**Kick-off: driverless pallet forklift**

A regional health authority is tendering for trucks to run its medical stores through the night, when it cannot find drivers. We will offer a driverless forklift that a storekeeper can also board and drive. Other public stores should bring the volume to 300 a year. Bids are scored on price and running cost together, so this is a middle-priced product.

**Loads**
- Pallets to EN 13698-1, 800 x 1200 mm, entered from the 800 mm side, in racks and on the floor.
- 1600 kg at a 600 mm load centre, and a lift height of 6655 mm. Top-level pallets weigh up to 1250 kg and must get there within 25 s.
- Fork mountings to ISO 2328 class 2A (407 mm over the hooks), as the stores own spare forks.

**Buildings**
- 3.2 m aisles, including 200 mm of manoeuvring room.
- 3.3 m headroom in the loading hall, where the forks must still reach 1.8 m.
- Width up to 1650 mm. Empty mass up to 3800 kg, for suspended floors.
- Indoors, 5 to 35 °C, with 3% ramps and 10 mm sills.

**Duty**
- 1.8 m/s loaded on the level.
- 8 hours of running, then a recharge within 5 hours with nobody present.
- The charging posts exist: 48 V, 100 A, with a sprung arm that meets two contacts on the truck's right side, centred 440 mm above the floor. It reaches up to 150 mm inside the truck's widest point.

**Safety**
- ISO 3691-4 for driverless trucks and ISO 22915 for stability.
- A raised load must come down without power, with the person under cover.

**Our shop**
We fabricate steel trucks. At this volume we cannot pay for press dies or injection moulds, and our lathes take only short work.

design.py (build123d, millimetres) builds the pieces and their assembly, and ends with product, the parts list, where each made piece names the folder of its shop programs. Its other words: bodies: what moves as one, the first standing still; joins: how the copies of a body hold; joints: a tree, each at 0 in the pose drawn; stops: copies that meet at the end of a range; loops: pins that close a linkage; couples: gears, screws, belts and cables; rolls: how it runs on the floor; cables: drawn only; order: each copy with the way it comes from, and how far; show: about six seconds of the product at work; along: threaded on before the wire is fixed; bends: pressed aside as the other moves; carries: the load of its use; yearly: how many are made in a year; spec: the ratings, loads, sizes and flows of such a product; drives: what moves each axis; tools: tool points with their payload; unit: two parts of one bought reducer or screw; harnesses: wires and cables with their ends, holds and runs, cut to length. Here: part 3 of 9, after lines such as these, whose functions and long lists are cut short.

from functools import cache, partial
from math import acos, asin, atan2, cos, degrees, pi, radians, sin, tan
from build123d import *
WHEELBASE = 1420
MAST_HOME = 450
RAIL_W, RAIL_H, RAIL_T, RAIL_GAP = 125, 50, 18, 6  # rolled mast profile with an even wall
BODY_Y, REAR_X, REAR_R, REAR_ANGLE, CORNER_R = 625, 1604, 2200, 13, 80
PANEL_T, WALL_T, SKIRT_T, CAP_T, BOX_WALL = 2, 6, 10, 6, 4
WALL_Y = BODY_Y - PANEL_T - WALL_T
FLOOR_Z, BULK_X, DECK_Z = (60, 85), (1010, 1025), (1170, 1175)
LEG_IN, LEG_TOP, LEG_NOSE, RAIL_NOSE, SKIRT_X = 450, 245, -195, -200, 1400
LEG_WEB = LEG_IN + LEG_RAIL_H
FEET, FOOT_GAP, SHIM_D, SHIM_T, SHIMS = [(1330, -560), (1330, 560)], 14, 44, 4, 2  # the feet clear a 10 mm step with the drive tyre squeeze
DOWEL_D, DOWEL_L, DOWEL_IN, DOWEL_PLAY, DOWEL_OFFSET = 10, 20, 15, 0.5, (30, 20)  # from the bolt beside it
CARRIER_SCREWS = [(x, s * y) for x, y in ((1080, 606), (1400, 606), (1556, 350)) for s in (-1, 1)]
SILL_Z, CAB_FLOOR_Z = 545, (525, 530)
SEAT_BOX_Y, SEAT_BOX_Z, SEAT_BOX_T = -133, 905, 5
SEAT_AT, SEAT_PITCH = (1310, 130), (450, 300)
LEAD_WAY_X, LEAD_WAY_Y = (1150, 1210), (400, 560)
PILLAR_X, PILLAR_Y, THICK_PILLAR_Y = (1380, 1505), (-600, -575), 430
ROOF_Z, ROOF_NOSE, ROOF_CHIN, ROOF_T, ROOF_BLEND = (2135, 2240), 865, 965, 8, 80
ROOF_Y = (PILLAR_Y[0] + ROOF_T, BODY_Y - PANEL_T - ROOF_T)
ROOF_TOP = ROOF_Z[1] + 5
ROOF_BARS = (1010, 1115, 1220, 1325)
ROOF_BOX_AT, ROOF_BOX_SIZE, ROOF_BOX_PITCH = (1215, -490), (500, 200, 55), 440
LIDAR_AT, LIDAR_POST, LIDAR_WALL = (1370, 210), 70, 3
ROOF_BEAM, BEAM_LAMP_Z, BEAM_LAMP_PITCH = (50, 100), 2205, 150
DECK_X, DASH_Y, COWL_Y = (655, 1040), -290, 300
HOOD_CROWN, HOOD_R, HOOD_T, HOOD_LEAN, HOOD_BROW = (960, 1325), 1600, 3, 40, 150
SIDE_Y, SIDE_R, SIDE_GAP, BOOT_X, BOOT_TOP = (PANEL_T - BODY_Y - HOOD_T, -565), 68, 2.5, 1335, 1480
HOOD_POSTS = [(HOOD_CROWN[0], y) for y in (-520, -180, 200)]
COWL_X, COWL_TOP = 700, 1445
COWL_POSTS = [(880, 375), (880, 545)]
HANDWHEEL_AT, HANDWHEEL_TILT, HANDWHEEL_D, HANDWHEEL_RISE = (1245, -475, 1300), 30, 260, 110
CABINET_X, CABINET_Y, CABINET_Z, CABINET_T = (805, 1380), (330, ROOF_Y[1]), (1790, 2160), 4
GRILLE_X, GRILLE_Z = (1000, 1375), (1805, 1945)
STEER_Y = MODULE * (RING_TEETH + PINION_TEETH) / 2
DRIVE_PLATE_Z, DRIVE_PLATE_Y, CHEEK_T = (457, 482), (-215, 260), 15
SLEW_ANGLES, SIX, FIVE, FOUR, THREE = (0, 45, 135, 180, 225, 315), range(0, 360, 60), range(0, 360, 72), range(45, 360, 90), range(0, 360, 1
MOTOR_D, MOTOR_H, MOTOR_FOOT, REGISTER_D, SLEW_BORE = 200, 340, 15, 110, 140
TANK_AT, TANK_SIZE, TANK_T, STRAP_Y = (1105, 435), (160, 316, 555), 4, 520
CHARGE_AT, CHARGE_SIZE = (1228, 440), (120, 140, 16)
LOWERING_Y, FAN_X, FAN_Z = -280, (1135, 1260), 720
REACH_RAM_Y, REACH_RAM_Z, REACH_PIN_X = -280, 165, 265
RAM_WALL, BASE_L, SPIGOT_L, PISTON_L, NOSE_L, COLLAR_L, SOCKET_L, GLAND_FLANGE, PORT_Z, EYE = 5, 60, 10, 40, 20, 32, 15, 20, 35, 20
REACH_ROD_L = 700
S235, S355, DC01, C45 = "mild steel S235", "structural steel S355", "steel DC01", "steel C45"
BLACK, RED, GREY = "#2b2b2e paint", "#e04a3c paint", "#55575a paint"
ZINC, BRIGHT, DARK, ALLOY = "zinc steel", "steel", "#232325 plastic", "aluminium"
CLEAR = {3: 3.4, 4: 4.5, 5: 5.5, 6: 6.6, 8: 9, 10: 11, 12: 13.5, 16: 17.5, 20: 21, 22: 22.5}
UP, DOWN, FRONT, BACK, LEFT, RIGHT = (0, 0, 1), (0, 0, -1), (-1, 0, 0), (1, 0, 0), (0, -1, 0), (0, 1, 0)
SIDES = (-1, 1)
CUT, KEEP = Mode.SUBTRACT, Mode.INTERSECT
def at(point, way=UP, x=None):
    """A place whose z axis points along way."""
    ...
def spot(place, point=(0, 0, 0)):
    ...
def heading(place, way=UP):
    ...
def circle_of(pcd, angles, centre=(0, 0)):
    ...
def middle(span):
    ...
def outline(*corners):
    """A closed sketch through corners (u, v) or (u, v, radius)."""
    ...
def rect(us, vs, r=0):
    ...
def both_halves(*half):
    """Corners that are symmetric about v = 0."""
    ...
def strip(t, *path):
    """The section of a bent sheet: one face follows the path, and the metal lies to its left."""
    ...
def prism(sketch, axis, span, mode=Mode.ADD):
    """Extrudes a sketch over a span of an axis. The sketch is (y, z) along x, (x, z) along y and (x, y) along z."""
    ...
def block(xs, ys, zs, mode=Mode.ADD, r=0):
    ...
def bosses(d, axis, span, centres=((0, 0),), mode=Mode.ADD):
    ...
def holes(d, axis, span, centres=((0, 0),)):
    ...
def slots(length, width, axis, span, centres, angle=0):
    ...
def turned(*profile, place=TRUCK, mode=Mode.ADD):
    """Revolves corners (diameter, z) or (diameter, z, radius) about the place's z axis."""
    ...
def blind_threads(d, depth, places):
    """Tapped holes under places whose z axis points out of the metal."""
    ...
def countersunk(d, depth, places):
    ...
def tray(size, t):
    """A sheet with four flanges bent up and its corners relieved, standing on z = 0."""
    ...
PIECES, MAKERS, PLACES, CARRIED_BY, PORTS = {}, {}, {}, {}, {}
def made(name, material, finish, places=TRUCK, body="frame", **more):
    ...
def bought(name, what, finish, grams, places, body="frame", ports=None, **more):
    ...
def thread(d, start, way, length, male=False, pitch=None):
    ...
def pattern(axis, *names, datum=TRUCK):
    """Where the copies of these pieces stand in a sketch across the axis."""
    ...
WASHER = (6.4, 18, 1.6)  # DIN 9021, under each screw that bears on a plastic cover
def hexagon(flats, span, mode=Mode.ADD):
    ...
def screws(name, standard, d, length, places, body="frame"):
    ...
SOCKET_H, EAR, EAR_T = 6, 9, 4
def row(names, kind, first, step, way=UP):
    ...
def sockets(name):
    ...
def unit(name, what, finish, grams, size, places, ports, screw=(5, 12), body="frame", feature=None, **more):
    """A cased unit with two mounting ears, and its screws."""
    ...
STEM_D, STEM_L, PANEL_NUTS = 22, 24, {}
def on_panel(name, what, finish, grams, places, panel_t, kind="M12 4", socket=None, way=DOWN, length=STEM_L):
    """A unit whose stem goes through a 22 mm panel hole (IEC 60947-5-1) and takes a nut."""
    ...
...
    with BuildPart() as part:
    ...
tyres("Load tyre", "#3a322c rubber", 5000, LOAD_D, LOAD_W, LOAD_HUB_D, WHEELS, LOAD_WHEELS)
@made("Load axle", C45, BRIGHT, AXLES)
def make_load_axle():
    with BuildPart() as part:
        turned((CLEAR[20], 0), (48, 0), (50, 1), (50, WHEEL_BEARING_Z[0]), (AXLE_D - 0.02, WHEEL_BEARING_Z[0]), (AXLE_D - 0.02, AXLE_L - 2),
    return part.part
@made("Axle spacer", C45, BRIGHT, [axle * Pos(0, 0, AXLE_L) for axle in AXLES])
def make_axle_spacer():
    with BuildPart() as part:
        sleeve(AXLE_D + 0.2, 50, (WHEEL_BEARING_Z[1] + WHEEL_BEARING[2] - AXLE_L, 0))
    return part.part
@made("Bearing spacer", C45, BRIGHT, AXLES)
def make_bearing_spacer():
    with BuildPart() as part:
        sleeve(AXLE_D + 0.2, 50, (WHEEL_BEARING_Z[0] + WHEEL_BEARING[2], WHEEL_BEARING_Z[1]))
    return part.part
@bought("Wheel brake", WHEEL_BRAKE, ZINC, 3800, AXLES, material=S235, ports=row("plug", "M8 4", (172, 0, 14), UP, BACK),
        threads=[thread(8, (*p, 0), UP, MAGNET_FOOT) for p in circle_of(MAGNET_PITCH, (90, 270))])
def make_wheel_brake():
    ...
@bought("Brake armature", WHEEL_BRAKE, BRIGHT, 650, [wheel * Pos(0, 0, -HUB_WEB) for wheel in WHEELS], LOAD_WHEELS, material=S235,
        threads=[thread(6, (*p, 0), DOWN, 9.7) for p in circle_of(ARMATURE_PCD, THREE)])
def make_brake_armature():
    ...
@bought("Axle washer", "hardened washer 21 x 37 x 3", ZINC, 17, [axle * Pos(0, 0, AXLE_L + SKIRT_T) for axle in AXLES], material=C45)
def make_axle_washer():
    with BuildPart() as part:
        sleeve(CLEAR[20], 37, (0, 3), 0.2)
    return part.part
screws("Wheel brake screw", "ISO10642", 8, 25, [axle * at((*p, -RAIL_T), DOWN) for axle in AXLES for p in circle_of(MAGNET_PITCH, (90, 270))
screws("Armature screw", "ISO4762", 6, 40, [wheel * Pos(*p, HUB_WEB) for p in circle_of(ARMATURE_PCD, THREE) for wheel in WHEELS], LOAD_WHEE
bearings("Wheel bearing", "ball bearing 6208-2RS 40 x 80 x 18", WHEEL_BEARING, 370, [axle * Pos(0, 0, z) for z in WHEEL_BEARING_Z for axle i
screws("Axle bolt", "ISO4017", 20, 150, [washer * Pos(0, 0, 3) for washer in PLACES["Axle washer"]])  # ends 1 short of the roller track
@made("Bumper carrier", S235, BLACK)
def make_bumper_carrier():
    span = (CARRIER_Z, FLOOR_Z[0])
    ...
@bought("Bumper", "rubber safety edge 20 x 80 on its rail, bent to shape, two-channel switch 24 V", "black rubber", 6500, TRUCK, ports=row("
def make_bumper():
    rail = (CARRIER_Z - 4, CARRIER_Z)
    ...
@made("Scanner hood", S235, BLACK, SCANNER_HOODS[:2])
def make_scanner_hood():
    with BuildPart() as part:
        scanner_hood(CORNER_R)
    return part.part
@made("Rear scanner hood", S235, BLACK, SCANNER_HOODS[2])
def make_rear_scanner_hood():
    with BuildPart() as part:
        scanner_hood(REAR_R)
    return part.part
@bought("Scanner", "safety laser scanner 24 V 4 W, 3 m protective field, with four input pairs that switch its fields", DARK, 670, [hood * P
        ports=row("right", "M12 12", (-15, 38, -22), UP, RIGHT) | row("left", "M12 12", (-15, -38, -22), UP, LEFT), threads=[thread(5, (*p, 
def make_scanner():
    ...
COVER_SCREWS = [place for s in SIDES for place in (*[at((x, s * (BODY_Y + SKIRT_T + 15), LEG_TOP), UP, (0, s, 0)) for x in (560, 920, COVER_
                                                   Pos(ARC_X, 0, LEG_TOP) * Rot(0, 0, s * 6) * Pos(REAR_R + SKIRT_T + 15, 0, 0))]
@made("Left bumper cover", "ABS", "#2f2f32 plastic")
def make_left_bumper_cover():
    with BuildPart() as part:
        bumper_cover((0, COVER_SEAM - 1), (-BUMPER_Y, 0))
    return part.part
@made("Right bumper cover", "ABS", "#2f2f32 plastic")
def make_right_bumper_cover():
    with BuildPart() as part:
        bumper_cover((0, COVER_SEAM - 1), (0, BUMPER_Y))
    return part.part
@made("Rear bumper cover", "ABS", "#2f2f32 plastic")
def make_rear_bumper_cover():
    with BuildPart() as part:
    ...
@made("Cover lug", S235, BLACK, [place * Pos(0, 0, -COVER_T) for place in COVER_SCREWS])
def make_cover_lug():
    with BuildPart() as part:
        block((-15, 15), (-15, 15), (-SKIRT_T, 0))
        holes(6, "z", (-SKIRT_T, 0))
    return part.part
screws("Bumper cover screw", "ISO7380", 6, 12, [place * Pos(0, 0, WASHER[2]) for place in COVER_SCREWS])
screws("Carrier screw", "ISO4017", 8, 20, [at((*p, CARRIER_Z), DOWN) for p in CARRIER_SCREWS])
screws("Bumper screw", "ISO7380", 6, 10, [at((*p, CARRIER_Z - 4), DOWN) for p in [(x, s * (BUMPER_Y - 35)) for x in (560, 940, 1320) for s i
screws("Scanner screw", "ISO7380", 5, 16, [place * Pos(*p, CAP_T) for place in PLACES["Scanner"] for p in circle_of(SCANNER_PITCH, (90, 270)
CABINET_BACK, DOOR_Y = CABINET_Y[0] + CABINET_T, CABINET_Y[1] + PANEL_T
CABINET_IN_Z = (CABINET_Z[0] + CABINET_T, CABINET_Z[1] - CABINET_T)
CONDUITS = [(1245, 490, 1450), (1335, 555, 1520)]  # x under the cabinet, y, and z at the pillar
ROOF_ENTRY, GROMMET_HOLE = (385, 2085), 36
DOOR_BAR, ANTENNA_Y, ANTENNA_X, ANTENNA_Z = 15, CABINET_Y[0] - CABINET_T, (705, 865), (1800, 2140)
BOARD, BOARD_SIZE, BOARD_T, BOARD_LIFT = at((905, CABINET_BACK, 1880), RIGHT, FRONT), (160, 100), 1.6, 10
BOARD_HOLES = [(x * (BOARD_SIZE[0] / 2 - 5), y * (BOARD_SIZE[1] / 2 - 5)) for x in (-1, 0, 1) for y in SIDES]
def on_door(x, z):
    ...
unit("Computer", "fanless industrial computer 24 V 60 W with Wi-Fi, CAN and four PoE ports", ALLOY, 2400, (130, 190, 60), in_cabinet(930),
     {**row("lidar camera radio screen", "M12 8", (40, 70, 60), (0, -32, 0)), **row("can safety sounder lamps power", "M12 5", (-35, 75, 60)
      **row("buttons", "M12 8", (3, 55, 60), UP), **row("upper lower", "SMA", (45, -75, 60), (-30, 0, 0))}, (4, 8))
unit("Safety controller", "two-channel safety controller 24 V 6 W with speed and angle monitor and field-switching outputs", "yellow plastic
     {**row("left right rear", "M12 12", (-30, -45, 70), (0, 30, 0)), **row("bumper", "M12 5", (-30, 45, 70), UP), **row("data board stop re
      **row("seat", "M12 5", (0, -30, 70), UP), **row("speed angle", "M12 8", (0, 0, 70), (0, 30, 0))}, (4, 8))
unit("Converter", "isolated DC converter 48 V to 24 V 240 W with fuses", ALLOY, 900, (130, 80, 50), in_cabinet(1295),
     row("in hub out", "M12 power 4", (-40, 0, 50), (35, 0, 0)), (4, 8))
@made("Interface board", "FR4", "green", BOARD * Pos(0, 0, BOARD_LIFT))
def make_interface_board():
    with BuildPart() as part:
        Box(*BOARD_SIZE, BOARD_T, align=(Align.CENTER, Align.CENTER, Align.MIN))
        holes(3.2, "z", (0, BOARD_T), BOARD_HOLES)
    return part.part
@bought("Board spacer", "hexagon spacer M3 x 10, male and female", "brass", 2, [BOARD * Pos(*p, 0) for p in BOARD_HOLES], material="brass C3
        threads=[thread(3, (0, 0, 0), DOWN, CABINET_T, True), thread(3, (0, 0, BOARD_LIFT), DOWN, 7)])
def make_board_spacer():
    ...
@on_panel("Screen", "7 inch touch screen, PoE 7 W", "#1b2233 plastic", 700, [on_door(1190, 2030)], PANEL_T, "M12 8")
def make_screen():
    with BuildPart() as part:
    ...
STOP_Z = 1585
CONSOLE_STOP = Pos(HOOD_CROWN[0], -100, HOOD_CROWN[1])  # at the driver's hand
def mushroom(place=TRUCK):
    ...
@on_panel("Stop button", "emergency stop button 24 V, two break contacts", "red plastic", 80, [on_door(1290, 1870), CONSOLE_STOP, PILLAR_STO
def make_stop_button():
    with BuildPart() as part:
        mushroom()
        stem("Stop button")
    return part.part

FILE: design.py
unit("Stop box", "boxed emergency stop button 24 V, two break contacts", "yellow plastic", 200, (68, 60, 62), at((PILLAR_X[1] - 35, PILLAR_Y[1], STOP_Z), RIGHT, UP),
     row("plug", "M12 4", (34, 17, 20), UP, BACK), feature=partial(mushroom, at((0, 30, 31), RIGHT)))


@on_panel("Push button", "push button 24 V", "green plastic", 40, [on_door(x, 1870) for x in (1060, 1115, 1170)], PANEL_T)
def make_push_button():
    with BuildPart() as part:
        turned((0, 0), (30, 0), (30, 9), (24, 9), (24, 13, 2), (0, 13))
        stem("Push button")
    return part.part


@on_panel("Sounder", "voice sounder 24 V 5 W", DARK, 200, [on_door(930, 2020)], PANEL_T)
def make_sounder():
    with BuildPart() as part:
        block((-42, 42), (-42, 42), (0, 24), r=8)
        slots(56, 4, "z", (21, 24), [(0, y) for y in range(-24, 25, 12)])
        stem("Sounder")
    return part.part

@on_panel("Antenna", "Wi-Fi puck antenna", "white plastic", 90, [at((750, ANTENNA_Y, z), LEFT) for z in (2095, 1865)], CABINET_T, "SMA")
def make_antenna():
    with BuildPart() as part:
        turned((0, 0), (66, 0), (62, 26, 12), (0, 26))
        stem("Antenna")
    return part.part


@on_panel("Warning lamp", "pedestrian warning lamp 24 V 10 W", DARK, 600, [at((885, 480, CABINET_Z[0]), DOWN)], CABINET_T, "M8 4", (-12, 0, 155), UP)
def make_warning_lamp():
    with BuildPart() as part:
        turned((0, -28), (116, -28), (116, -32), (130, -32), (130, 10, 15), (80, 32, 15), (0, 32), place=at((0, 0, 90), BACK))
        bosses(36, "z", (0, 32))
        stem("Warning lamp")
    return part.part


@made("Cabinet shell", S235, GREY)
def make_cabinet_shell():
    (back, mouth), (low, top), wall = CABINET_Y, CABINET_Z, (CABINET_Y[0], CABINET_BACK)
    with BuildPart() as part:
        prism(strip(CABINET_T, (mouth, top), (back, top, 8), (back, low, 8), (mouth, low)), "x", CABINET_X)
        prism(rect((GRILLE_X[0] + 25, GRILLE_X[1] - 25), (GRILLE_Z[0] + 22, GRILLE_Z[1] - 22), 8), "y", wall, CUT)
        holes(4, "y", wall, pattern("y", "Computer screw", "Safety controller screw", "Converter screw", "Grille screw"))
        holes(3, "y", wall, pattern("y", "Board spacer"))
        holes(5, "y", wall, pattern("y", "Antenna plate screw"))
        holes(CLEAR[STEM_D], "z", (low, CABINET_IN_Z[0]), pattern("z", "Warning lamp"))
        holes(GROMMET_HOLE, "z", (low, CABINET_IN_Z[0]), [c[:2] for c in CONDUITS])
        holes(CLEAR[6], "z", (CABINET_IN_Z[1], top), pattern("z", "Cabinet screw"))
    return part.part


@made("Antenna plate", S235, GREY)
def make_antenna_plate():
    span = (ANTENNA_Y, CABINET_Y[0])
    with BuildPart() as part:
        prism(rect(ANTENNA_X, ANTENNA_Z, 8), "y", span)
        holes(CLEAR[STEM_D], "y", span, pattern("y", "Antenna"))
        holes(CLEAR[5], "y", span, pattern("y", "Antenna plate screw"))
    return part.part


@made("Cabinet end", S235, GREY, [Pos(x, 0, 0) for x in (CABINET_X[0], CABINET_X[1] - CABINET_T)])
def make_cabinet_end():
    low, top = CABINET_IN_Z
    with BuildPart() as part:
        prism(outline((CABINET_BACK, low, 5), (CABINET_Y[1], low), (CABINET_Y[1], top), (CABINET_BACK, top, 5)), "x", (0, CABINET_T))
        holes(GROMMET_HOLE, "x", (0, CABINET_T), [ROOF_ENTRY])
        tie_holes("Cabinet end")
    return part.part


@made("Door bar", S235, GREY, [at((x, CABINET_Y[1], 1965), RIGHT) for x in (CABINET_X[0] + CABINET_T + DOOR_BAR / 2, CABINET_X[1] - CABINET_T - DOOR_BAR / 2)])
def make_door_bar():
    with BuildPart() as part:
        block((-DOOR_BAR / 2, DOOR_BAR / 2), (-155, 155), (-DOOR_BAR, 0))
        holes(5, "z", (-DOOR_BAR, 0), pattern("z", "Door screw", datum=PLACES["Door bar"][0])[:2])
    return part.part


@made("Cabinet door", DC01, GREY)
def make_cabinet_door():
    (front, rear), (low, top), span = CABINET_X, CABINET_Z, (CABINET_Y[1], DOOR_Y)
    with BuildPart() as part:
        prism(outline((front, low, 4), (rear - 2, low, 4), (rear - 2, ROOF_Z[0] - 2), (ROOF_CHIN - 2, ROOF_Z[0] - 2), (ROOF_CHIN - 28, top), (front, top, 4)), "y", span)
        holes(CLEAR[STEM_D], "y", span, pattern("y", "Screen", "Stop button", "Push button", "Sounder"))
        holes(CLEAR[5], "y", span, pattern("y", "Door screw"))
    return part.part


@made("Cabinet grille", DC01, BLACK)
def make_cabinet_grille():
    span = (CABINET_Y[0] - PANEL_T, CABINET_Y[0])
    with BuildPart() as part:
        prism(rect(GRILLE_X, GRILLE_Z, 5), "y", span)
        slots(95, 5, "y", span, [(middle(GRILLE_X) + 108 * i, middle(GRILLE_Z) + 16 * k) for i in (-1, 0, 1) for k in range(-2, 3)])
        holes(CLEAR[4], "y", span, pattern("y", "Grille screw"))
    return part.part


screws("Antenna plate screw", "ISO7380", 5, 8, [at((824, ANTENNA_Y, middle(ANTENNA_Z) + s * 125), LEFT) for s in SIDES])
screws("Board screw", "ISO4762", 3, 6, [BOARD * Pos(*p, BOARD_LIFT + BOARD_T) for p in BOARD_HOLES])
screws("Door screw", "ISO7380", 5, 12, [bar * Pos(0, s * 140, PANEL_T) for bar in PLACES["Door bar"] for s in SIDES])
screws("Grille screw", "ISO7380", 4, 6, [at((x, CABINET_Y[0] - PANEL_T, z), LEFT) for x in (GRILLE_X[0] + 12, GRILLE_X[1] - 12) for z in (GRILLE_Z[0] + 15, GRILLE_Z[1] - 15)])
screws("Cabinet screw", "ISO4762", 6, 16, [at((x, y, CABINET_IN_Z[1]), DOWN) for x in (ROOF_BARS[0], ROOF_BARS[-1]) for y in (470, 580)])

# ======== On the roof
LIDAR_Z, LIDAR_PCD = ROOF_TOP + LIDAR_POST + CAP_T, 80
ROOF_BOX = at((*ROOF_BOX_AT, ROOF_TOP + ROOF_BOX_SIZE[2]), DOWN)
RADIO_HOLE = (1365, -450)
unit("Radio", "5G radio gateway, PoE 8 W", ALLOY, 500, (140, 100, 40), Pos(1130, RADIO_HOLE[1], ROOF_TOP), row("plug", "M12 8", (70, 25, 28), UP, BACK) | row("main diversity", "SMA", (70, -35, 20), (0, 25, 0), BACK), (4, 8))


@on_panel("Radio antenna", "5G puck antenna", DARK, 90, [Pos(x, ROOF_BOX_AT[1] - 58, ROOF_TOP + ROOF_BOX_SIZE[2]) for x in (1270, 1420)], PANEL_T, "SMA")
def make_radio_antenna():
    with BuildPart() as part:
        turned((0, 0), (60, 0), (54, 30, 12), (0, 30))
        stem("Radio antenna")
    return part.part


@made("Roof box", DC01, "#808285 paint", ROOF_BOX)
def make_roof_box():
    with BuildPart() as part:
        tray(ROOF_BOX_SIZE, PANEL_T)
        holes(CLEAR[6], "z", (0, PANEL_T), circle_of(ROOF_BOX_PITCH, (0, 180)))
        holes(CLEAR[STEM_D], "z", (0, PANEL_T), pattern("z", "Radio antenna", datum=ROOF_BOX))
    return part.part


def post(length):
    """A welded stand-off that a cover is screwed to."""
    bosses(16, "z", (0, length))
    blind_threads(6, 14, [Pos(0, 0, length)])


@made("Roof box post", S235, BLACK, [Pos(*p, ROOF_TOP) for p in circle_of(ROOF_BOX_PITCH, (0, 180), ROOF_BOX_AT)])
def make_roof_box_post():
    with BuildPart() as part:
        post(ROOF_BOX_SIZE[2] - PANEL_T)
    return part.part


@made("Lidar post", S235, BLACK, Pos(*LIDAR_AT, ROOF_TOP))
def make_lidar_post():
    with BuildPart() as part:
        bosses(50, "z", (0, LIDAR_POST))
        holes(50 - 2 * LIDAR_WALL, "z", (0, LIDAR_POST))
    return part.part


@made("Lidar plate", S235, BLACK, Pos(*LIDAR_AT, LIDAR_Z))
def make_lidar_plate():
    with BuildPart() as part:
        block((-60, 60), (-60, 60), (-CAP_T, 0), r=12)
        holes(30, "z", (-CAP_T, 0))
        holes(CLEAR[5], "z", (-CAP_T, 0), circle_of(LIDAR_PCD, THREE))
    return part.part


@bought("Lidar", "3D navigation lidar, PoE 10 W", "#e4e4e6 paint", 850, Pos(*LIDAR_AT, LIDAR_Z), ports=row("plug", "M12 8", (0, 0, 0), UP, DOWN),
        threads=[thread(5, (*p, 0), UP, 10) for p in circle_of(LIDAR_PCD, THREE)])
def make_lidar():
    with BuildPart() as part:
        turned((0, 0), (104, 0), (104, 20), (99, 20), (99, 58), (104, 58), (104, 72, 6), (0, 72))
        holes(5, "z", (0, 10), circle_of(LIDAR_PCD, THREE))
        sockets("Lidar")
    return part.part


BEAM_LAMPS, LONG_STEM = [at((PILLAR_X[1], k * BEAM_LAMP_PITCH, BEAM_LAMP_Z), BACK, DOWN) for k in (-1, 0, 1)], ROOF_BEAM[0] + 8
LAMP_DIP = 25


@on_panel("Indicator", "LED indicator lamp 24 V 2 W", "#e2605a plastic", 70, [at((middle(ROOF_BARS[1:3]), ROOF_Y[1] + ROOF_T, BEAM_LAMP_Z), RIGHT)], ROOF_T)
def make_indicator():
    with BuildPart() as part:
        turned((0, 0), (50, 0), (50, 22), (46, 22), (46, 62, 20), (0, 62))
        stem("Indicator")
    return part.part


@on_panel("Rear indicator", "round LED indicator lamp 24 V 2 W", "#e2605a plastic", 140, BEAM_LAMPS[1:2], ROOF_BEAM[0], length=LONG_STEM)
def make_rear_indicator():
    with BuildPart() as part:
        turned((0, 0), (70, 0), (84, 12), (84, 26), (78, 26), (78, 50, 22), (0, 50))
        stem("Rear indicator")
    return part.part


@on_panel("Blue spot", "pedestrian spot lamp 24 V 6 W", "#2766b0 plastic", 300, BEAM_LAMPS[2:], ROOF_BEAM[0], length=LONG_STEM)
def make_blue_spot():
    with BuildPart() as part:
        turned((0, -25), (60, -25, 10), (84, 0, 20), (84, 28), (74, 28), (74, 25), (0, 25), place=Pos(0, 0, 44) * Rot(0, LAMP_DIP, 0))
        bosses(30, "z", (0, 30))
        stem("Blue spot")
    return part.part


@on_panel("Obstacle camera", "3D obstacle camera, PoE 8 W", DARK, 400, BEAM_LAMPS[:1], ROOF_BEAM[0], "M12 8", length=LONG_STEM)
def make_obstacle_camera():
    with BuildPart() as part:
        with Locations(Pos(5, 0, 36) * Rot(0, LAMP_DIP, 0)):
            Box(42, 110, 40)
            fillet(part.edges(), 5)
            with Locations((0, -35, 20), (0, 35, 20)):
                Cylinder(11, 4, mode=CUT)
        bosses(30, "z", (0, 30))
        stem("Obstacle camera")
    return part.part


screws("Lidar screw", "ISO4762", 5, 12, [at((*p, LIDAR_Z - CAP_T), DOWN) for p in circle_of(LIDAR_PCD, THREE, LIDAR_AT)])
screws("Roof box screw", "ISO7380", 6, 12, [place * Pos(0, 0, ROOF_BOX_SIZE[2]) for place in PLACES["Roof box post"]])

# ======== Console and cab
HANDWHEEL = Pos(HANDWHEEL_AT) * Rot(-HANDWHEEL_TILT, 0, 0)  # where its shaft leaves the hood, leaning toward the seat
COLUMN, JOYSTICK = Pos(HANDWHEEL_AT[0], HANDWHEEL_AT[1] - 42, DECK_Z[1]), Pos(HOOD_CROWN[0], 20, DECK_Z[1])
COLUMN_UNIT, CONSOLE_PITCH, CONSOLE_HOLE = "steering column with angle sensor 24 V and friction brake", 90, 25
COWL_LEAN, COWL_VENTS = 4, [(u + 15 * k, v) for u in (0, 120) for v in (0, -25) for k in range(-3, 4)]  # rows of holes for slots
VENT_FACE = Pos(810, BODY_Y - 5, 1215) * Rot(-COWL_LEAN, 0, 0) * at((0, 0, 0), RIGHT)


def drafted(corners, leans, top, inset, below, radius):
    """Walls on the deck. The corners run anticlockwise with sides along x and y in turn; each side leans in by its angle."""
    def level(z):
        steps = [inset / cos(radians(a)) + (z - DECK_Z[1]) * tan(radians(a)) for a in leans]
        ways = [(Vector(b) - Vector(a)).normalized() for a, b in zip(corners, corners[1:] + corners[:1])]
        shifts = [Vector(-w.Y, w.X) * step for w, step in zip(ways, steps)]
        return Pos(0, 0, z) * outline(*[tuple(Vector(c) + shifts[k] + shifts[k - 1])[:2] for k, c in enumerate(corners)])
    with BuildPart(mode=Mode.PRIVATE) as part:
        loft([level(DECK_Z[1] - below), level(top)], ruled=True)
        for k, corner in enumerate(corners):
            convex = (Vector(corner) - Vector(corners[k - 1])).cross(Vector(corners[(k + 1) % len(corners)]) - Vector(corner)).Z > 0
            upright = [e for e in part.edges() if e.bounding_box().size.Z > 50]
            fillet(min(upright, key=lambda e: e.distance_to((*corner, DECK_Z[1]))), radius - inset if convex else radius + inset)
    return part.part


def hood_line(inset, rear):
    """The hood from the side: a sloping front, a round brow and the crown."""
    low, lean = DECK_Z[1] - 60, radians(HOOD_LEAN)
    front = lambda z: DECK_X[0] + 2 + inset / cos(lean) + (z - DECK_Z[1]) * tan(lean)
    with BuildSketch(mode=Mode.PRIVATE) as sketch:
        with Locations((HOOD_CROWN[0], HOOD_CROWN[1] - HOOD_R)):
            Circle(HOOD_R - inset)
        add(outline((front(low), low), (rear, low), (rear, BOOT_TOP), (front(BOOT_TOP), BOOT_TOP)), mode=KEEP)
        fillet(sketch.vertices().sort_by(Axis.Y)[-1], HOOD_BROW - inset)
    return sketch.face()


def hood_body(inset=0, below=-1):
    front, rear, side, end = DECK_X[0] - 150, DECK_X[1] - 2, SIDE_Y[1] - 100, PILLAR_X[0] - 2
    corners = [(front, side), (end, side), (end, DASH_Y - 2), (rear, DASH_Y - 2), (rear, COWL_Y - 2), (front, COWL_Y - 2)]
    with BuildPart(mode=Mode.PRIVATE) as part:
        add(drafted(corners, (5, 6, 8, 8, 5, 5), HOOD_CROWN[1] + 10, inset, 55, 55))
        prism(hood_line(inset, REAR_X), "y", (SIDE_Y[1] - 15, BODY_Y), KEEP)
        skin = Plane.XZ * hood_line(inset, REAR_X).outer_wire()
        fillet([e for e in part.edges() if e.bounding_box().size.X > 1 and e.center().Y > SIDE_Y[1] and skin.distance_to((e.center().X, 0, e.center().Z)) < 0.01
                or e.geom_type == GeomType.LINE and e.center().X > HOOD_CROWN[0] and e.bounding_box().min.Z > DECK_Z[1]], 35 - inset)
        split(part.part, Plane.XY.offset(DECK_Z[1] - below))
    return part.part


SIDE_LEAN = degrees(atan2(PILLAR_Y[0] - HOOD_T - 1 - SIDE_Y[0], BOOT_TOP - DECK_Z[1]))
SIDE_SCREWS = [*[at((1420, SIDE_Y[0], z), LEFT) for z in (720, 1120)], Pos(860, SIDE_Y[0], DECK_Z[1]) * Rot(-SIDE_LEAN, 0, 0) * at((0, 0, 20), LEFT)]


def side_body(inset=0, past=0):
    """One skin from the hood's shoulder down round the body's corner, and up in a boot that closes on the slim pillar."""
    face, rim, deck, draft = SIDE_Y[0] + inset, SIDE_Y[1] + 30, DECK_Z[1], tan(radians(REAR_ANGLE))
    leaning = lambda z: face + (z - deck) * tan(radians(SIDE_LEAN))

    def level(z, centres, radii):
        (a, b), y, k = [r - inset for r in radii], leaning(z), tan(radians(45 - REAR_ANGLE / 2))
        front, rear = centres[0] - a * k, centres[1] + b * k
        return outline((front - (rim - y) * draft, rim), (front, y, a), (rear, y, b), (rear + (rim - y) * draft, rim))

    corner = -SIDE_Y[0] - CORNER_Y
    with BuildPart(mode=Mode.PRIVATE) as part:
        prism(hood_line(inset, middle(PILLAR_X)), "y", (-2 * BODY_Y, rim))
        prism(outline((leaning(0), 0), (rim, 0), (rim, BOOT_TOP), (leaning(BOOT_TOP), BOOT_TOP)), "x", (0, REAR_X), KEEP)
        fillet([e for e in part.faces().sort_by(Axis.Y)[0].edges().sort_by(Axis.X)[:-1] if e.bounding_box().size.Z > 1], SIDE_R - inset)
        split(part.part, Plane.XY.offset(deck))
        loft([Pos(0, 0, deck) * level(deck, (BOOT_X + 45, CORNER_X), (45, corner)), Pos(0, 0, BOOT_TOP) * level(BOOT_TOP, (PILLAR_X[0] + 1, PILLAR_X[1] - 1), (6, 6))], ruled=True)
        extrude(part.faces().sort_by(Axis.Z)[0], deck - SILL_Z - 2 + past)
        if past:
            extrude(part.faces().sort_by(Axis.Z)[-1], past)
        block((0, 2 * REAR_X), (SIDE_Y[1] + past, 0), (0, ROOF_TOP), CUT)
    return part.part


def left_panel_line(gap=0):
    """The left panel from the side, with a gap over its S-shaped edge."""
    top, sill = DECK_Z[1] - 2 + gap, SILL_Z + gap
    return outline((DECK_X[0] - 30, 0), (DECK_X[0] - 30, top), (1372 + gap, top, 300 + gap), (1380 + gap, 640 + gap / 3, 150 - gap), (CORNER_X - 6 + gap / 2, sill), (2 * REAR_X, sill), (2 * REAR_X, 0))


def cowl_body(inset=0, below=-1):
    rear, side = DECK_X[1] - 2, BODY_Y - PANEL_T - 2
    with BuildPart(mode=Mode.PRIVATE) as part:
        add(drafted([(COWL_X, COWL_Y + 2), (rear, COWL_Y + 2), (rear, side), (COWL_X, side)], (COWL_LEAN,) * 3 + (7,), COWL_TOP - inset, inset, below, 35))
        fillet(part.edges().group_by(Axis.Z)[-1], 22 - inset)
    return part.part


@made("Hood", "ABS", "#38383b plastic")
def make_hood():
    with BuildPart() as part:
        add(hood_body())
        add(hood_body(HOOD_T, 5), mode=CUT)
        block((0, REAR_X), (-2 * BODY_Y, SIDE_Y[1] + 1), (DECK_Z[0], BOOT_TOP), CUT)
        with Locations(HANDWHEEL):
            Cylinder(CONSOLE_HOLE / 2, 12 * HOOD_T, mode=CUT)
        for d, centres in ((CLEAR[6], HOOD_POSTS), (CLEAR[STEM_D], [spot(CONSOLE_STOP)[:2]]), (STICK_NECK + 2, [spot(JOYSTICK)[:2]])):
            holes(d, "z", (HOOD_CROWN[1] - 10, HOOD_CROWN[1] + 1), centres)
    return part.part


@made("Side cover", "ABS", "#38383b plastic")
def make_side_cover():
    with BuildPart() as part:
        add(side_body())
        add(side_body(HOOD_T, 5), mode=CUT)
        prism(left_panel_line(SIDE_GAP), "y", (-2 * BODY_Y, 0), CUT)
        holes(CONSOLE_HOLE, "x", (PILLAR_X[1], REAR_X), pattern("x", "Grab knob"))
        with Locations(*SIDE_SCREWS):
            Cylinder(CLEAR[6] / 2, 4 * HOOD_T, mode=CUT)
    return part.part


@made("Side cover lug", S235, BLACK, Pos(SIDE_SCREWS[2].position.X, SIDE_Y[0] + HOOD_T, DECK_Z[1]))
def make_side_cover_lug():
    with BuildPart() as part:
        prism(outline((0, 0), (40, 0), (40, 35, 8), (35 * tan(radians(SIDE_LEAN)), 35)), "x", (-7.5, 7.5))
        blind_threads(6, 12, [PLACES["Side cover lug"][0].inverse() * SIDE_SCREWS[2] * Pos(0, 0, -HOOD_T)])
    return part.part


@made("Cowl", "ABS", "#38383b plastic")
def make_cowl():
    top = (COWL_TOP - HOOD_T, COWL_TOP)
    with BuildPart() as part:
        add(cowl_body())
        add(cowl_body(HOOD_T, 5), mode=CUT)
        holes(CLEAR[6], "z", top, COWL_POSTS)
        holes(CLEAR[STEM_D], "z", top, pattern("z", "Display"))
        with BuildSketch(VENT_FACE):
            with Locations(*COWL_VENTS):
                Circle(5.5)
        extrude(amount=-15, mode=CUT)
    return part.part


@made("Hood post", S235, BLACK, [Pos(*p, DECK_Z[1]) for p in HOOD_POSTS])
def make_hood_post():
    with BuildPart() as part:
        post(HOOD_CROWN[1] - HOOD_T - DECK_Z[1])
    return part.part


@made("Cowl post", S235, BLACK, [Pos(*p, DECK_Z[1]) for p in COWL_POSTS])
def make_cowl_post():
    with BuildPart() as part:
        post(COWL_TOP - HOOD_T - DECK_Z[1])
    return part.part


@on_panel("Display", "driver's display 24 V 3 W, CAN", DARK, 350, [Pos(780, 460, COWL_TOP)], HOOD_T, "M12 5")
def make_display():
    with BuildPart() as part:
        prism(outline((-24, 0), (28, 0), (-2, 66, 6), (-24, 66, 6)), "y", (-80, 80))
        stem("Display")
    return part.part


@bought("Steering column", COLUMN_UNIT, DARK, 900, COLUMN, ports=row("plug", "M12 5", (-32, 0, 30), UP, FRONT))
def make_steering_column():
    axis = COLUMN.inverse() * HANDWHEEL
    with BuildPart() as part:
        block((-32, 36), (-32, 32), (0, 65), r=8)
        block((-20, 20), (-55, 55), (0, EAR_T), r=6)
        turned((0, -90), (50, -90), (50, -44), (38, -44), (38, -34), (0, -34), place=axis)
        turned((0, -70.1), (40.1, -70.1), (40.1, -59.9), (30.1, -59.9), (30.1, 0), (0, 0), place=axis, mode=CUT)
        holes(CLEAR[5], "z", (0, EAR_T), circle_of(CONSOLE_PITCH, (90, 270)))
        sockets("Steering column")
    return part.part


@bought("Column spindle", COLUMN_UNIT, BRIGHT, 200, HANDWHEEL, "handwheel", material=C45)
def make_column_spindle():
    with BuildPart() as part:
        turned((0, -70), (40, -70), (40, -60), (30, -60), (30, -18), (0, -18))
        hexagon(17, (-50, -18), CUT)
    return part.part


@bought("Handwheel", "dished steering wheel 260 with spinner knob and hexagon shaft", DARK, 800, HANDWHEEL, "handwheel")
def make_handwheel():
    rim, rise = HANDWHEEL_D / 2 - 13, HANDWHEEL_RISE
    with BuildPart() as part:
        turned((0, 16), (36, 16), (76, rise - 45, 30), (76, rise - 15, 12), (0, rise - 15))
        for angle in THREE:
            extrude(Rot(0, 0, angle + 90) * (Plane.XZ * outline((25, rise - 42), (rim, rise - 6), (rim, rise + 5), (25, rise - 26))), 13, both=True)
        with Locations((0, 0, rise)):
            Torus(rim, 13)
        turned((0, -12), (18, -12), (18, 16), (40, 22, 6), (40, 46, 12), (0, 46), place=Pos(0, rim - 25, rise))
        hexagon(17.04, (-50, 16))
    return part.part


STICK_UNIT, STICK_PIVOT, STICK_SWING, STICK_NECK = "spring-centred hydraulics joystick 24 V, CAN", Pos(0, 0, 128), 14, 38


@bought("Joystick", STICK_UNIT, DARK, 380, JOYSTICK, ports=row("plug", "M12 5", (-30, 0, 30), UP, FRONT))
def make_joystick():
    with BuildPart() as part:
        block((-30, 30), (-30, 30), (0, 140), r=8)
        block((-20, 20), (-55, 55), (0, EAR_T), r=6)
        bosses(STICK_NECK, "z", (0, 154))
        with Locations(STICK_PIVOT):
            Sphere(13.1, mode=CUT)
        throat = 12 / cos(radians(STICK_SWING))
        turned((0, 0), (throat, 0), (throat + 60 * tan(radians(STICK_SWING)), 30), (0, 30), place=STICK_PIVOT, mode=CUT)
        holes(CLEAR[5], "z", (0, EAR_T), circle_of(CONSOLE_PITCH, (90, 270)))
        sockets("Joystick")
    return part.part


@bought("Joystick lever", STICK_UNIT, DARK, 70, JOYSTICK * STICK_PIVOT, "joystick")
def make_joystick_lever():
    with BuildPart() as part:
        Sphere(13)
        turned((0, 0), (12, 0), (12, 47), (30, 72, 20), (34, 127, 14), (0, 127))
    return part.part


PEDALS, PEDAL_UNIT = Pos(1190, -500, CAB_FLOOR_Z[1]), "spring-return accelerator and brake pedal module 24 V"
PEDAL_X, PEDAL_W, PEDAL_HEEL, PEDAL_RAKE, PEDAL_STROKE, PEDAL_BODIES = (-42, 58), 70, (55, 20), 36, 15, ["accelerator", "brake pedal"]
PEDAL_HINGES = [at((x, *PEDAL_HEEL), BACK, LEFT) * Rot(0, 0, -PEDAL_RAKE) for x in PEDAL_X]


@bought("Pedals", PEDAL_UNIT, DARK, 1400, PEDALS, ports=row("plug", "M12 5", (-95, -45, 30), UP))
def make_pedals():
    (y, z), half = PEDAL_HEEL, PEDAL_W / 2
    with BuildPart() as part:
        block((-130, 130), (-60, 85), (0, EAR_T), r=8)
        block((-110, 110), (-60, -30), (0, 30))
        for x in PEDAL_X:
            for s in SIDES:
                prism(outline((y - 14, 0), (y + 14, 0), (y + 10, z + 10, 8), (y - 10, z + 10, 8)), "x", (x + s * (half + 0.2), x + s * (half + 7)))
            bosses(10, "x", (x - half - 1, x + half + 1), [PEDAL_HEEL])
            for angle, reaches in ((PEDAL_RAKE - PEDAL_STROKE, (60, 80)), (PEDAL_RAKE, (-14, -22))):  # the stops under the toe and the heel
                tops = [(y - r * cos(radians(angle)), z + r * sin(radians(angle))) for r in reaches]
                prism(outline(*tops, (tops[1][0], 0), (tops[0][0], 0)), "x", (x - 15, x + 15))
        holes(CLEAR[4], "z", (0, EAR_T), circle_of(236, (0, 180)))
        sockets("Pedals")
    return part.part


@bought("Pedal", PEDAL_UNIT, DARK, 200, [PEDALS * place for place in PEDAL_HINGES], PEDAL_BODIES)
def make_pedal():
    span = (-PEDAL_W / 2, PEDAL_W / 2)
    with BuildPart() as part:
        block((-22, 155), (-12, 0), span, r=3)
        bosses(22, "z", span)
        bosses(6, "z", span, [(x, -11) for x in range(40, 141, 20)])
        holes(10.1, "z", span)
    return part.part


@made("Cab floor", S235, BLACK)
def make_cab_floor():
    with BuildPart() as part:
        prism(outline(*plan(BULK_X[1] + 2, -PANEL_T - WALL_T - 2)), "z", CAB_FLOOR_Z)
        block((0, 2 * REAR_X), (SEAT_BOX_Y - 2, BODY_Y), CAB_FLOOR_Z, CUT)
        block((0, 2 * REAR_X), (-BODY_Y, PILLAR_Y[1] + 3), CAB_FLOOR_Z, CUT)
        slots(84, 24, "z", CAB_FLOOR_Z, [(BULK_X[1], LOWERING_Y)])
        holes(CLEAR[8], "z", CAB_FLOOR_Z, pattern("z", "Cab floor screw"))
        holes(4, "z", CAB_FLOOR_Z, pattern("z", "Pedal screw"))
    return part.part


@made("Seat box", S235, BLACK)
def make_seat_box():
    tall, top = (DRIVE_PLATE_Z[1], SEAT_BOX_Z), (SEAT_BOX_Z - SEAT_BOX_T, SEAT_BOX_Z)
    (mouth, deep), (near, far) = LEAD_WAY_X, LEAD_WAY_Y
    with BuildPart() as part:
        prism(outline(*plan(BULK_X[1] + 2, -2 * PANEL_T - 1)), "z", top)
        block((0, 2 * REAR_X), (SEAT_BOX_Y + 25, WALL_Y - 2), top, KEEP)
        prism(strip(SEAT_BOX_T, (0, tall[1]), (SEAT_BOX_Y, tall[1], 12), (SEAT_BOX_Y, tall[0])), "x", (BULK_X[1] + 2, REAR_X - 12))
        block((PILLAR_X[0] - 2, 2 * REAR_X), (THICK_PILLAR_Y - 4, BODY_Y), top, CUT)
        prism(outline((BULK_X[0], near), (deep, near, 20), (deep, far, 20), (mouth, far, 10), (mouth, BODY_Y), (BULK_X[0], BODY_Y)), "z", top, CUT)  # the battery and charging leads hang clear in it, and it slides off them
        slots(110, 8, "y", (SEAT_BOX_Y, SEAT_BOX_Y + SEAT_BOX_T), [(x, FAN_Z + 14 * k) for x in FAN_X for k in range(-4, 5)])
        holes(CLEAR[8], "z", top, pattern("z", "Seat screw", "Seat box screw"))
        holes(CLEAR[STEM_D], "y", (SEAT_BOX_Y, SEAT_BOX_Y + SEAT_BOX_T), pattern("y", "Key switch"))
    return part.part


@made("Motor cover", DC01, BLACK)
def make_motor_cover():
    tall = (DRIVE_PLATE_Z[1] + 3, SEAT_BOX_Z)
    with BuildPart() as part:
        prism(strip(PANEL_T, *plan(BULK_X[1], -PANEL_T - 1)), "z", tall)
        prism(beyond(SEAT_BOX_Y, -1), "z", tall, CUT)
        prism(beyond(THICK_PILLAR_Y - 4, 1), "z", tall, CUT)
    return part.part


@bought("Seat", "forklift suspension seat with two-channel presence switch 24 V", "#4a4a4e plastic", 14000, Pos(*SEAT_AT, SEAT_BOX_Z), ports=row("switch", "M8 4", (135, 250, 25), UP, RIGHT))
def make_seat():
    with BuildPart() as part:
        prism(outline((-205, 60, 40), (205, 60, 40), (205, 380, 200), (150, 565, 90), (-150, 565, 90), (-205, 380, 200)), "y", (195, 290))
        fillet(part.edges().filter_by(Plane.XZ), 28)
        with BuildPart() as cushion:
            block((-212, 212), (-240, 230), (50, 150), r=60)
            fillet(cushion.edges().filter_by(Plane.XY), 30)
        block((-170, 170), (-190, 250), (0, 70), r=20)
        block((-240, 240), (-170, 170), (0, EAR_T), r=12)
        holes(CLEAR[8], "z", (0, EAR_T), pattern("z", "Seat screw", datum=PLACES["Seat"][0]))
        sockets("Seat")
    return part.part


def panel_holes(side):
    with Locations(*[place for place in PLACES["Panel screw"] if place.position.Y * side > 0]):
        Cylinder(CLEAR[6] / 2, 4 * PANEL_T, mode=CUT)


@made("Left panel", DC01, RED)
def make_left_panel():
    tall = (LEG_TOP + 2, DECK_Z[1])
    with BuildPart() as part:
        prism(strip(PANEL_T, *plan(BULK_X[0] + 2)), "z", tall)
        prism(beyond(-1, 1), "z", tall, CUT)
        prism(left_panel_line(), "y", (-2 * BODY_Y, 0), KEEP)
        panel_holes(-1)
    return part.part


SWEEP_REAR, SWEEP_CORNER = [(1, SILL_Z), (200, SILL_Z, 520), (494.7, 790)], (850, 950)  # the right panel's top edge


@made("Right panel", DC01, RED)
def make_right_panel():
    tall, sky, turn = (LEG_TOP + 2, DECK_Z[1] - 2), DECK_Z[1] + 50, 90 - REAR_ANGLE
    flank = Pos(CORNER_X, CORNER_Y, 0) * Rot(0, 0, REAR_ANGLE)
    flank_l = (CORNER_Y + CORNER_R * sin(radians(REAR_ANGLE)) - REAR_R * sin(radians(REAR_ANGLE))) / cos(radians(REAR_ANGLE))
    low, high = SWEEP_CORNER
    with BuildPart() as part:
        prism(strip(PANEL_T, *plan(BULK_X[0] + 2)), "z", tall)
        prism(beyond(1, -1), "z", tall, CUT)
        prism(outline((-10, SILL_Z), *SWEEP_REAR[1:], (500, SWEEP_REAR[-1][1] + 8), (500, sky), (-10, sky)), "x", (CORNER_X, 2 * REAR_X), CUT)
        extrude(flank * (Plane.YZ * outline((-flank_l - 3, SWEEP_REAR[-1][1] - 3), (-1, low - 1), (-1, sky), (-flank_l - 3, sky))), 2 * CORNER_R, dir=heading(flank, BACK), mode=CUT)
        loft([flank * Rot(0, 0, turn * k / 6) * (Plane.XZ * rect((CORNER_R - 10, CORNER_R + 10), (low - 0.1 + (high - low) * k / 6, sky + 10))) for k in (-0.2, 1, 2, 3, 4, 5, 6.2)], mode=CUT)
        prism(outline((CORNER_X - 1, high + 1.2), (CORNER_X - 1, sky), (BULK_X[0], sky), (BULK_X[0], tall[1] - 1), (1245, tall[1] - 1, 330)), "y", (CORNER_Y, 2 * BODY_Y), CUT)
        with BuildSketch(*[Plane(on_rear(y, 420)) for y in (310, 370)]):
            with GridLocations(0, 22, 1, 9):
                SlotOverall(48, 9)
        extrude(amount=5, both=True, mode=CUT)
        with BuildSketch(PLACES["Charging collector"][0]):
            RectangleRounded(CHARGE_SIZE[0] + 4 * EAR + 6, CHARGE_SIZE[1] + 6, 6)
        extrude(amount=PANEL_T, mode=CUT)
        panel_holes(1)
    return part.part


screws("Panel screw", "ISO7380", 6, 8, [at((x, s * BODY_Y, z), (0, s, 0)) for x, z in ((1050, 290), (1340, 290), (1050, 720), (1340, 720), (1050, 1120)) for s in SIDES] + [on_rear(s * y, middle(DRIVE_PLATE_Z)) for y in (35, 170) for s in SIDES])
HOOD_WASHERS = [Pos(*p, HOOD_CROWN[1]) for p in HOOD_POSTS] + [Pos(*p, COWL_TOP) for p in COWL_POSTS]
screws("Hood screw", "ISO7380", 6, 12, [place * Pos(0, 0, WASHER[2]) for place in HOOD_WASHERS])
screws("Side cover screw", "ISO7380", 6, 12, [place * Pos(0, 0, WASHER[2]) for place in SIDE_SCREWS])
screws("Console screw", "ISO4762", 5, 10, [place * Pos(*p, EAR_T) for place in (COLUMN, JOYSTICK) for p in circle_of(CONSOLE_PITCH, (90, 270))])
screws("Pedal screw", "ISO4762", 4, 8, [PEDALS * Pos(*p, EAR_T) for p in circle_of(236, (0, 180))])
screws("Seat screw", "ISO4017", 8, 16, [Pos(SEAT_AT[0] + i * SEAT_PITCH[0] / 2, SEAT_AT[1] + k * SEAT_PITCH[1] / 2, SEAT_BOX_Z + EAR_T) for i in SIDES for k in SIDES])


@on_panel("Key switch", "key switch 48 V 10 A", DARK, 70, [at((1260, SEAT_BOX_Y, 860), LEFT)], SEAT_BOX_T, "M12 power 4")
def make_key_switch():
    with BuildPart() as part:
        turned((0, 0), (30, 0), (28, 8), (0, 8))
        block((-11, 11), (-1.5, 1.5), (8, 26), r=1)
        stem("Key switch")
    return part.part


MIRROR = at((1420, -265, ROOF_Z[1]), DOWN)
PANEL_NUTS["Mirror"] = [MIRROR * Pos(0, 0, ROOF_Z[1] - ROOF_TOP)]


@bought("Mirror", "round mirror 110 on a stalk", DARK, 250, MIRROR, threads=[thread(STEM_D, (0, 0, 0), DOWN, 12, True)])
def make_mirror():
    with BuildPart() as part:
        turned((0, -12), (STEM_D, -12), (STEM_D, 0), (32, 0), (32, 6), (12, 10), (12, 125), (0, 125))
        turned((0, -18), (80, -18, 12), (110, 4), (110, 12), (0, 12), place=at((0, 0, 160), BACK))
    return part.part


def make_large_washer():
    with BuildPart() as part:
        bosses(WASHER[1], "z", (0, WASHER[2]))
        holes(WASHER[0], "z", (0, WASHER[2]))
    return part.part


for washer, seats in (("Hood washer", HOOD_WASHERS), ("Cover washer", SIDE_SCREWS + COVER_SCREWS)):
    bought(washer, "large washer DIN 9021 6.4 x 18", "blackened steel", 3, seats, material=S235)(partial(make_large_washer))


@bought("Seat nut", "weld nut DIN 929 M8", BLACK, 6, [screw * at((0, 0, -EAR_T - SEAT_BOX_T), DOWN) for screw in PLACES["Seat screw"]], material=S235, threads=[thread(8, (0, 0, 0), UP, 6.5)])
def make_seat_nut():
    with BuildPart() as part:
        hexagon(14, (0, 6.5))
        holes(8, "z", (0, 6.5))
    return part.part

@bought("Panel nut", "panel nut M22 x 1.5", DARK, 4, [place for places in PANEL_NUTS.values() for place in places], threads=[thread(STEM_D, (0, 0, 0), DOWN, 6)])
def make_panel_nut():
    with BuildPart() as part:
        hexagon(28, (-6, 0))
        holes(STEM_D, "z", (-6, 0))
    return part.part


# ======== Frame weldment
LEGS = [Pos(0, s * middle((LEG_WEB, BODY_Y)), 0) for s in SIDES]
LEDGE, LEDGE_L, LEDGE_PITCH = 20, 210, 170
REACH_BASE_X = MAST_HOME + REACH_PIN_X - EYE + REACH_ROD_L + PISTON_L + SPIGOT_L + BASE_L
LUG_T, LUG_GAP, PIN_D = 12, 31, 20
SCANNER_HOLES = [on_rear(y, 160) for y in (-300, 150, 400)] + [on_rear(250, 102)]
HOSE_WINDOW = (-170, 120), (FLOOR_Z[1], 260)
BRAKE_LEAD = (992, 184)  # x and z at which a wheel brake's lead leaves the leg, behind the last roller


@made("Floor plate", S355, BLACK)
def make_floor_plate():
    with BuildPart() as part:
        prism(outline(*plan(BULK_X[1])), "z", FLOOR_Z)
        slots(780, 380, "z", FLOOR_Z, [(WHEELBASE + 200, 0)])
        holes(75, "z", FLOOR_Z, [TANK_AT])
        holes(CLEAR[16], "z", FLOOR_Z, pattern("z", "Ballast bolt"))
        holes(CLEAR[12], "z", FLOOR_Z, pattern("z", "Right ballast bolt"))
        holes(DOWEL_D + DOWEL_PLAY, "z", FLOOR_Z, pattern("z", "Ballast pin")[:2])
        holes(12, "z", FLOOR_Z, FEET)
        holes(8, "z", FLOOR_Z, CARRIER_SCREWS)
        holes(6, "z", FLOOR_Z, pattern("z", "Strap screw")[1:])
        tie_holes("Floor plate")
    return part.part


@made("Bulkhead", S355, BLACK)
def make_bulkhead():
    half = [(FLOOR_Z[0], BODY_Y), (LEG_TOP, BODY_Y), (LEG_TOP, BODY_Y - PANEL_T), (DECK_Z[0], BODY_Y - PANEL_T)]
    with BuildPart() as part:
        prism(outline(*[(y, z) for z, y in both_halves(*half)]), "x", BULK_X)
        prism(rect(*HOSE_WINDOW, 20), "x", BULK_X, CUT)
        prism(PLUG_WINDOW, "x", BULK_X, CUT)
        holes(110, "x", BULK_X, [(REACH_RAM_Y, REACH_RAM_Z + 12)])
        holes(24, "x", BULK_X, [(y, 1125) for y in (500, 560)])
        holes(8, "x", BULK_X, pattern("x", "Cooling plate screw", "Valve block screw") + pattern("x", "Reach buffer")[2:])
        holes(6, "x", BULK_X, pattern("x", "Strap screw")[:1] + pattern("x", "Lowering valve screw"))
        holes(5, "x", BULK_X, pattern("x", "Reach encoder screw"))
        tie_holes("Bulkhead")
    return part.part


@made("Drive cheek", S355, BLACK, [Pos(0, y, 0) for y in (DRIVE_PLATE_Y[0], DRIVE_PLATE_Y[1] - CHEEK_T)])
def make_drive_cheek():
    with BuildPart() as part:
        block((BULK_X[1], 1530), (0, CHEEK_T), (FLOOR_Z[1], DRIVE_PLATE_Z[0]))
        prism(rect((1050, 1290), (150, 425), 25), "y", (0, CHEEK_T), CUT)
    return part.part

@made("Drive plate", S355, BLACK)
def make_drive_plate():
    with BuildPart() as part:
        prism(outline(*plan(BULK_X[1], -PANEL_T)), "z", DRIVE_PLATE_Z)
        block((0, 2 * REAR_X), DRIVE_PLATE_Y, DRIVE_PLATE_Z, KEEP)
        holes(REGISTER_D, "z", DRIVE_PLATE_Z, [(WHEELBASE, 0)])
        holes(60.5, "z", DRIVE_PLATE_Z, [(WHEELBASE, STEER_Y)])
        holes(60, "z", DRIVE_PLATE_Z, [(1190, -85)])
        holes(10, "z", DRIVE_PLATE_Z, pattern("z", "Motor screw"))
        holes(5, "z", DRIVE_PLATE_Z, pattern("z", "Bus hub screw", "Stop relay screw"))
        countersunk(10, 25, PLACES["Slewing screw"])
        blind_threads(6, 10, [place * Pos(0, 0, -PANEL_T) for place in PLACES["Panel screw"][-4:]])
        tie_holes("Drive plate")
    return part.part


def channel(length, wide=RAIL_W, high=RAIL_H):
    """The rail section: the back of its web on y = 0, flanges toward -y."""
    a, b = wide / 2, wide / 2 - RAIL_T
    prism(outline((-a, 0), (-a, -high), (-b, -high), (-b, -RAIL_T), (b, -RAIL_T), (b, -high), (a, -high), (a, 0)), "z", (0, length))
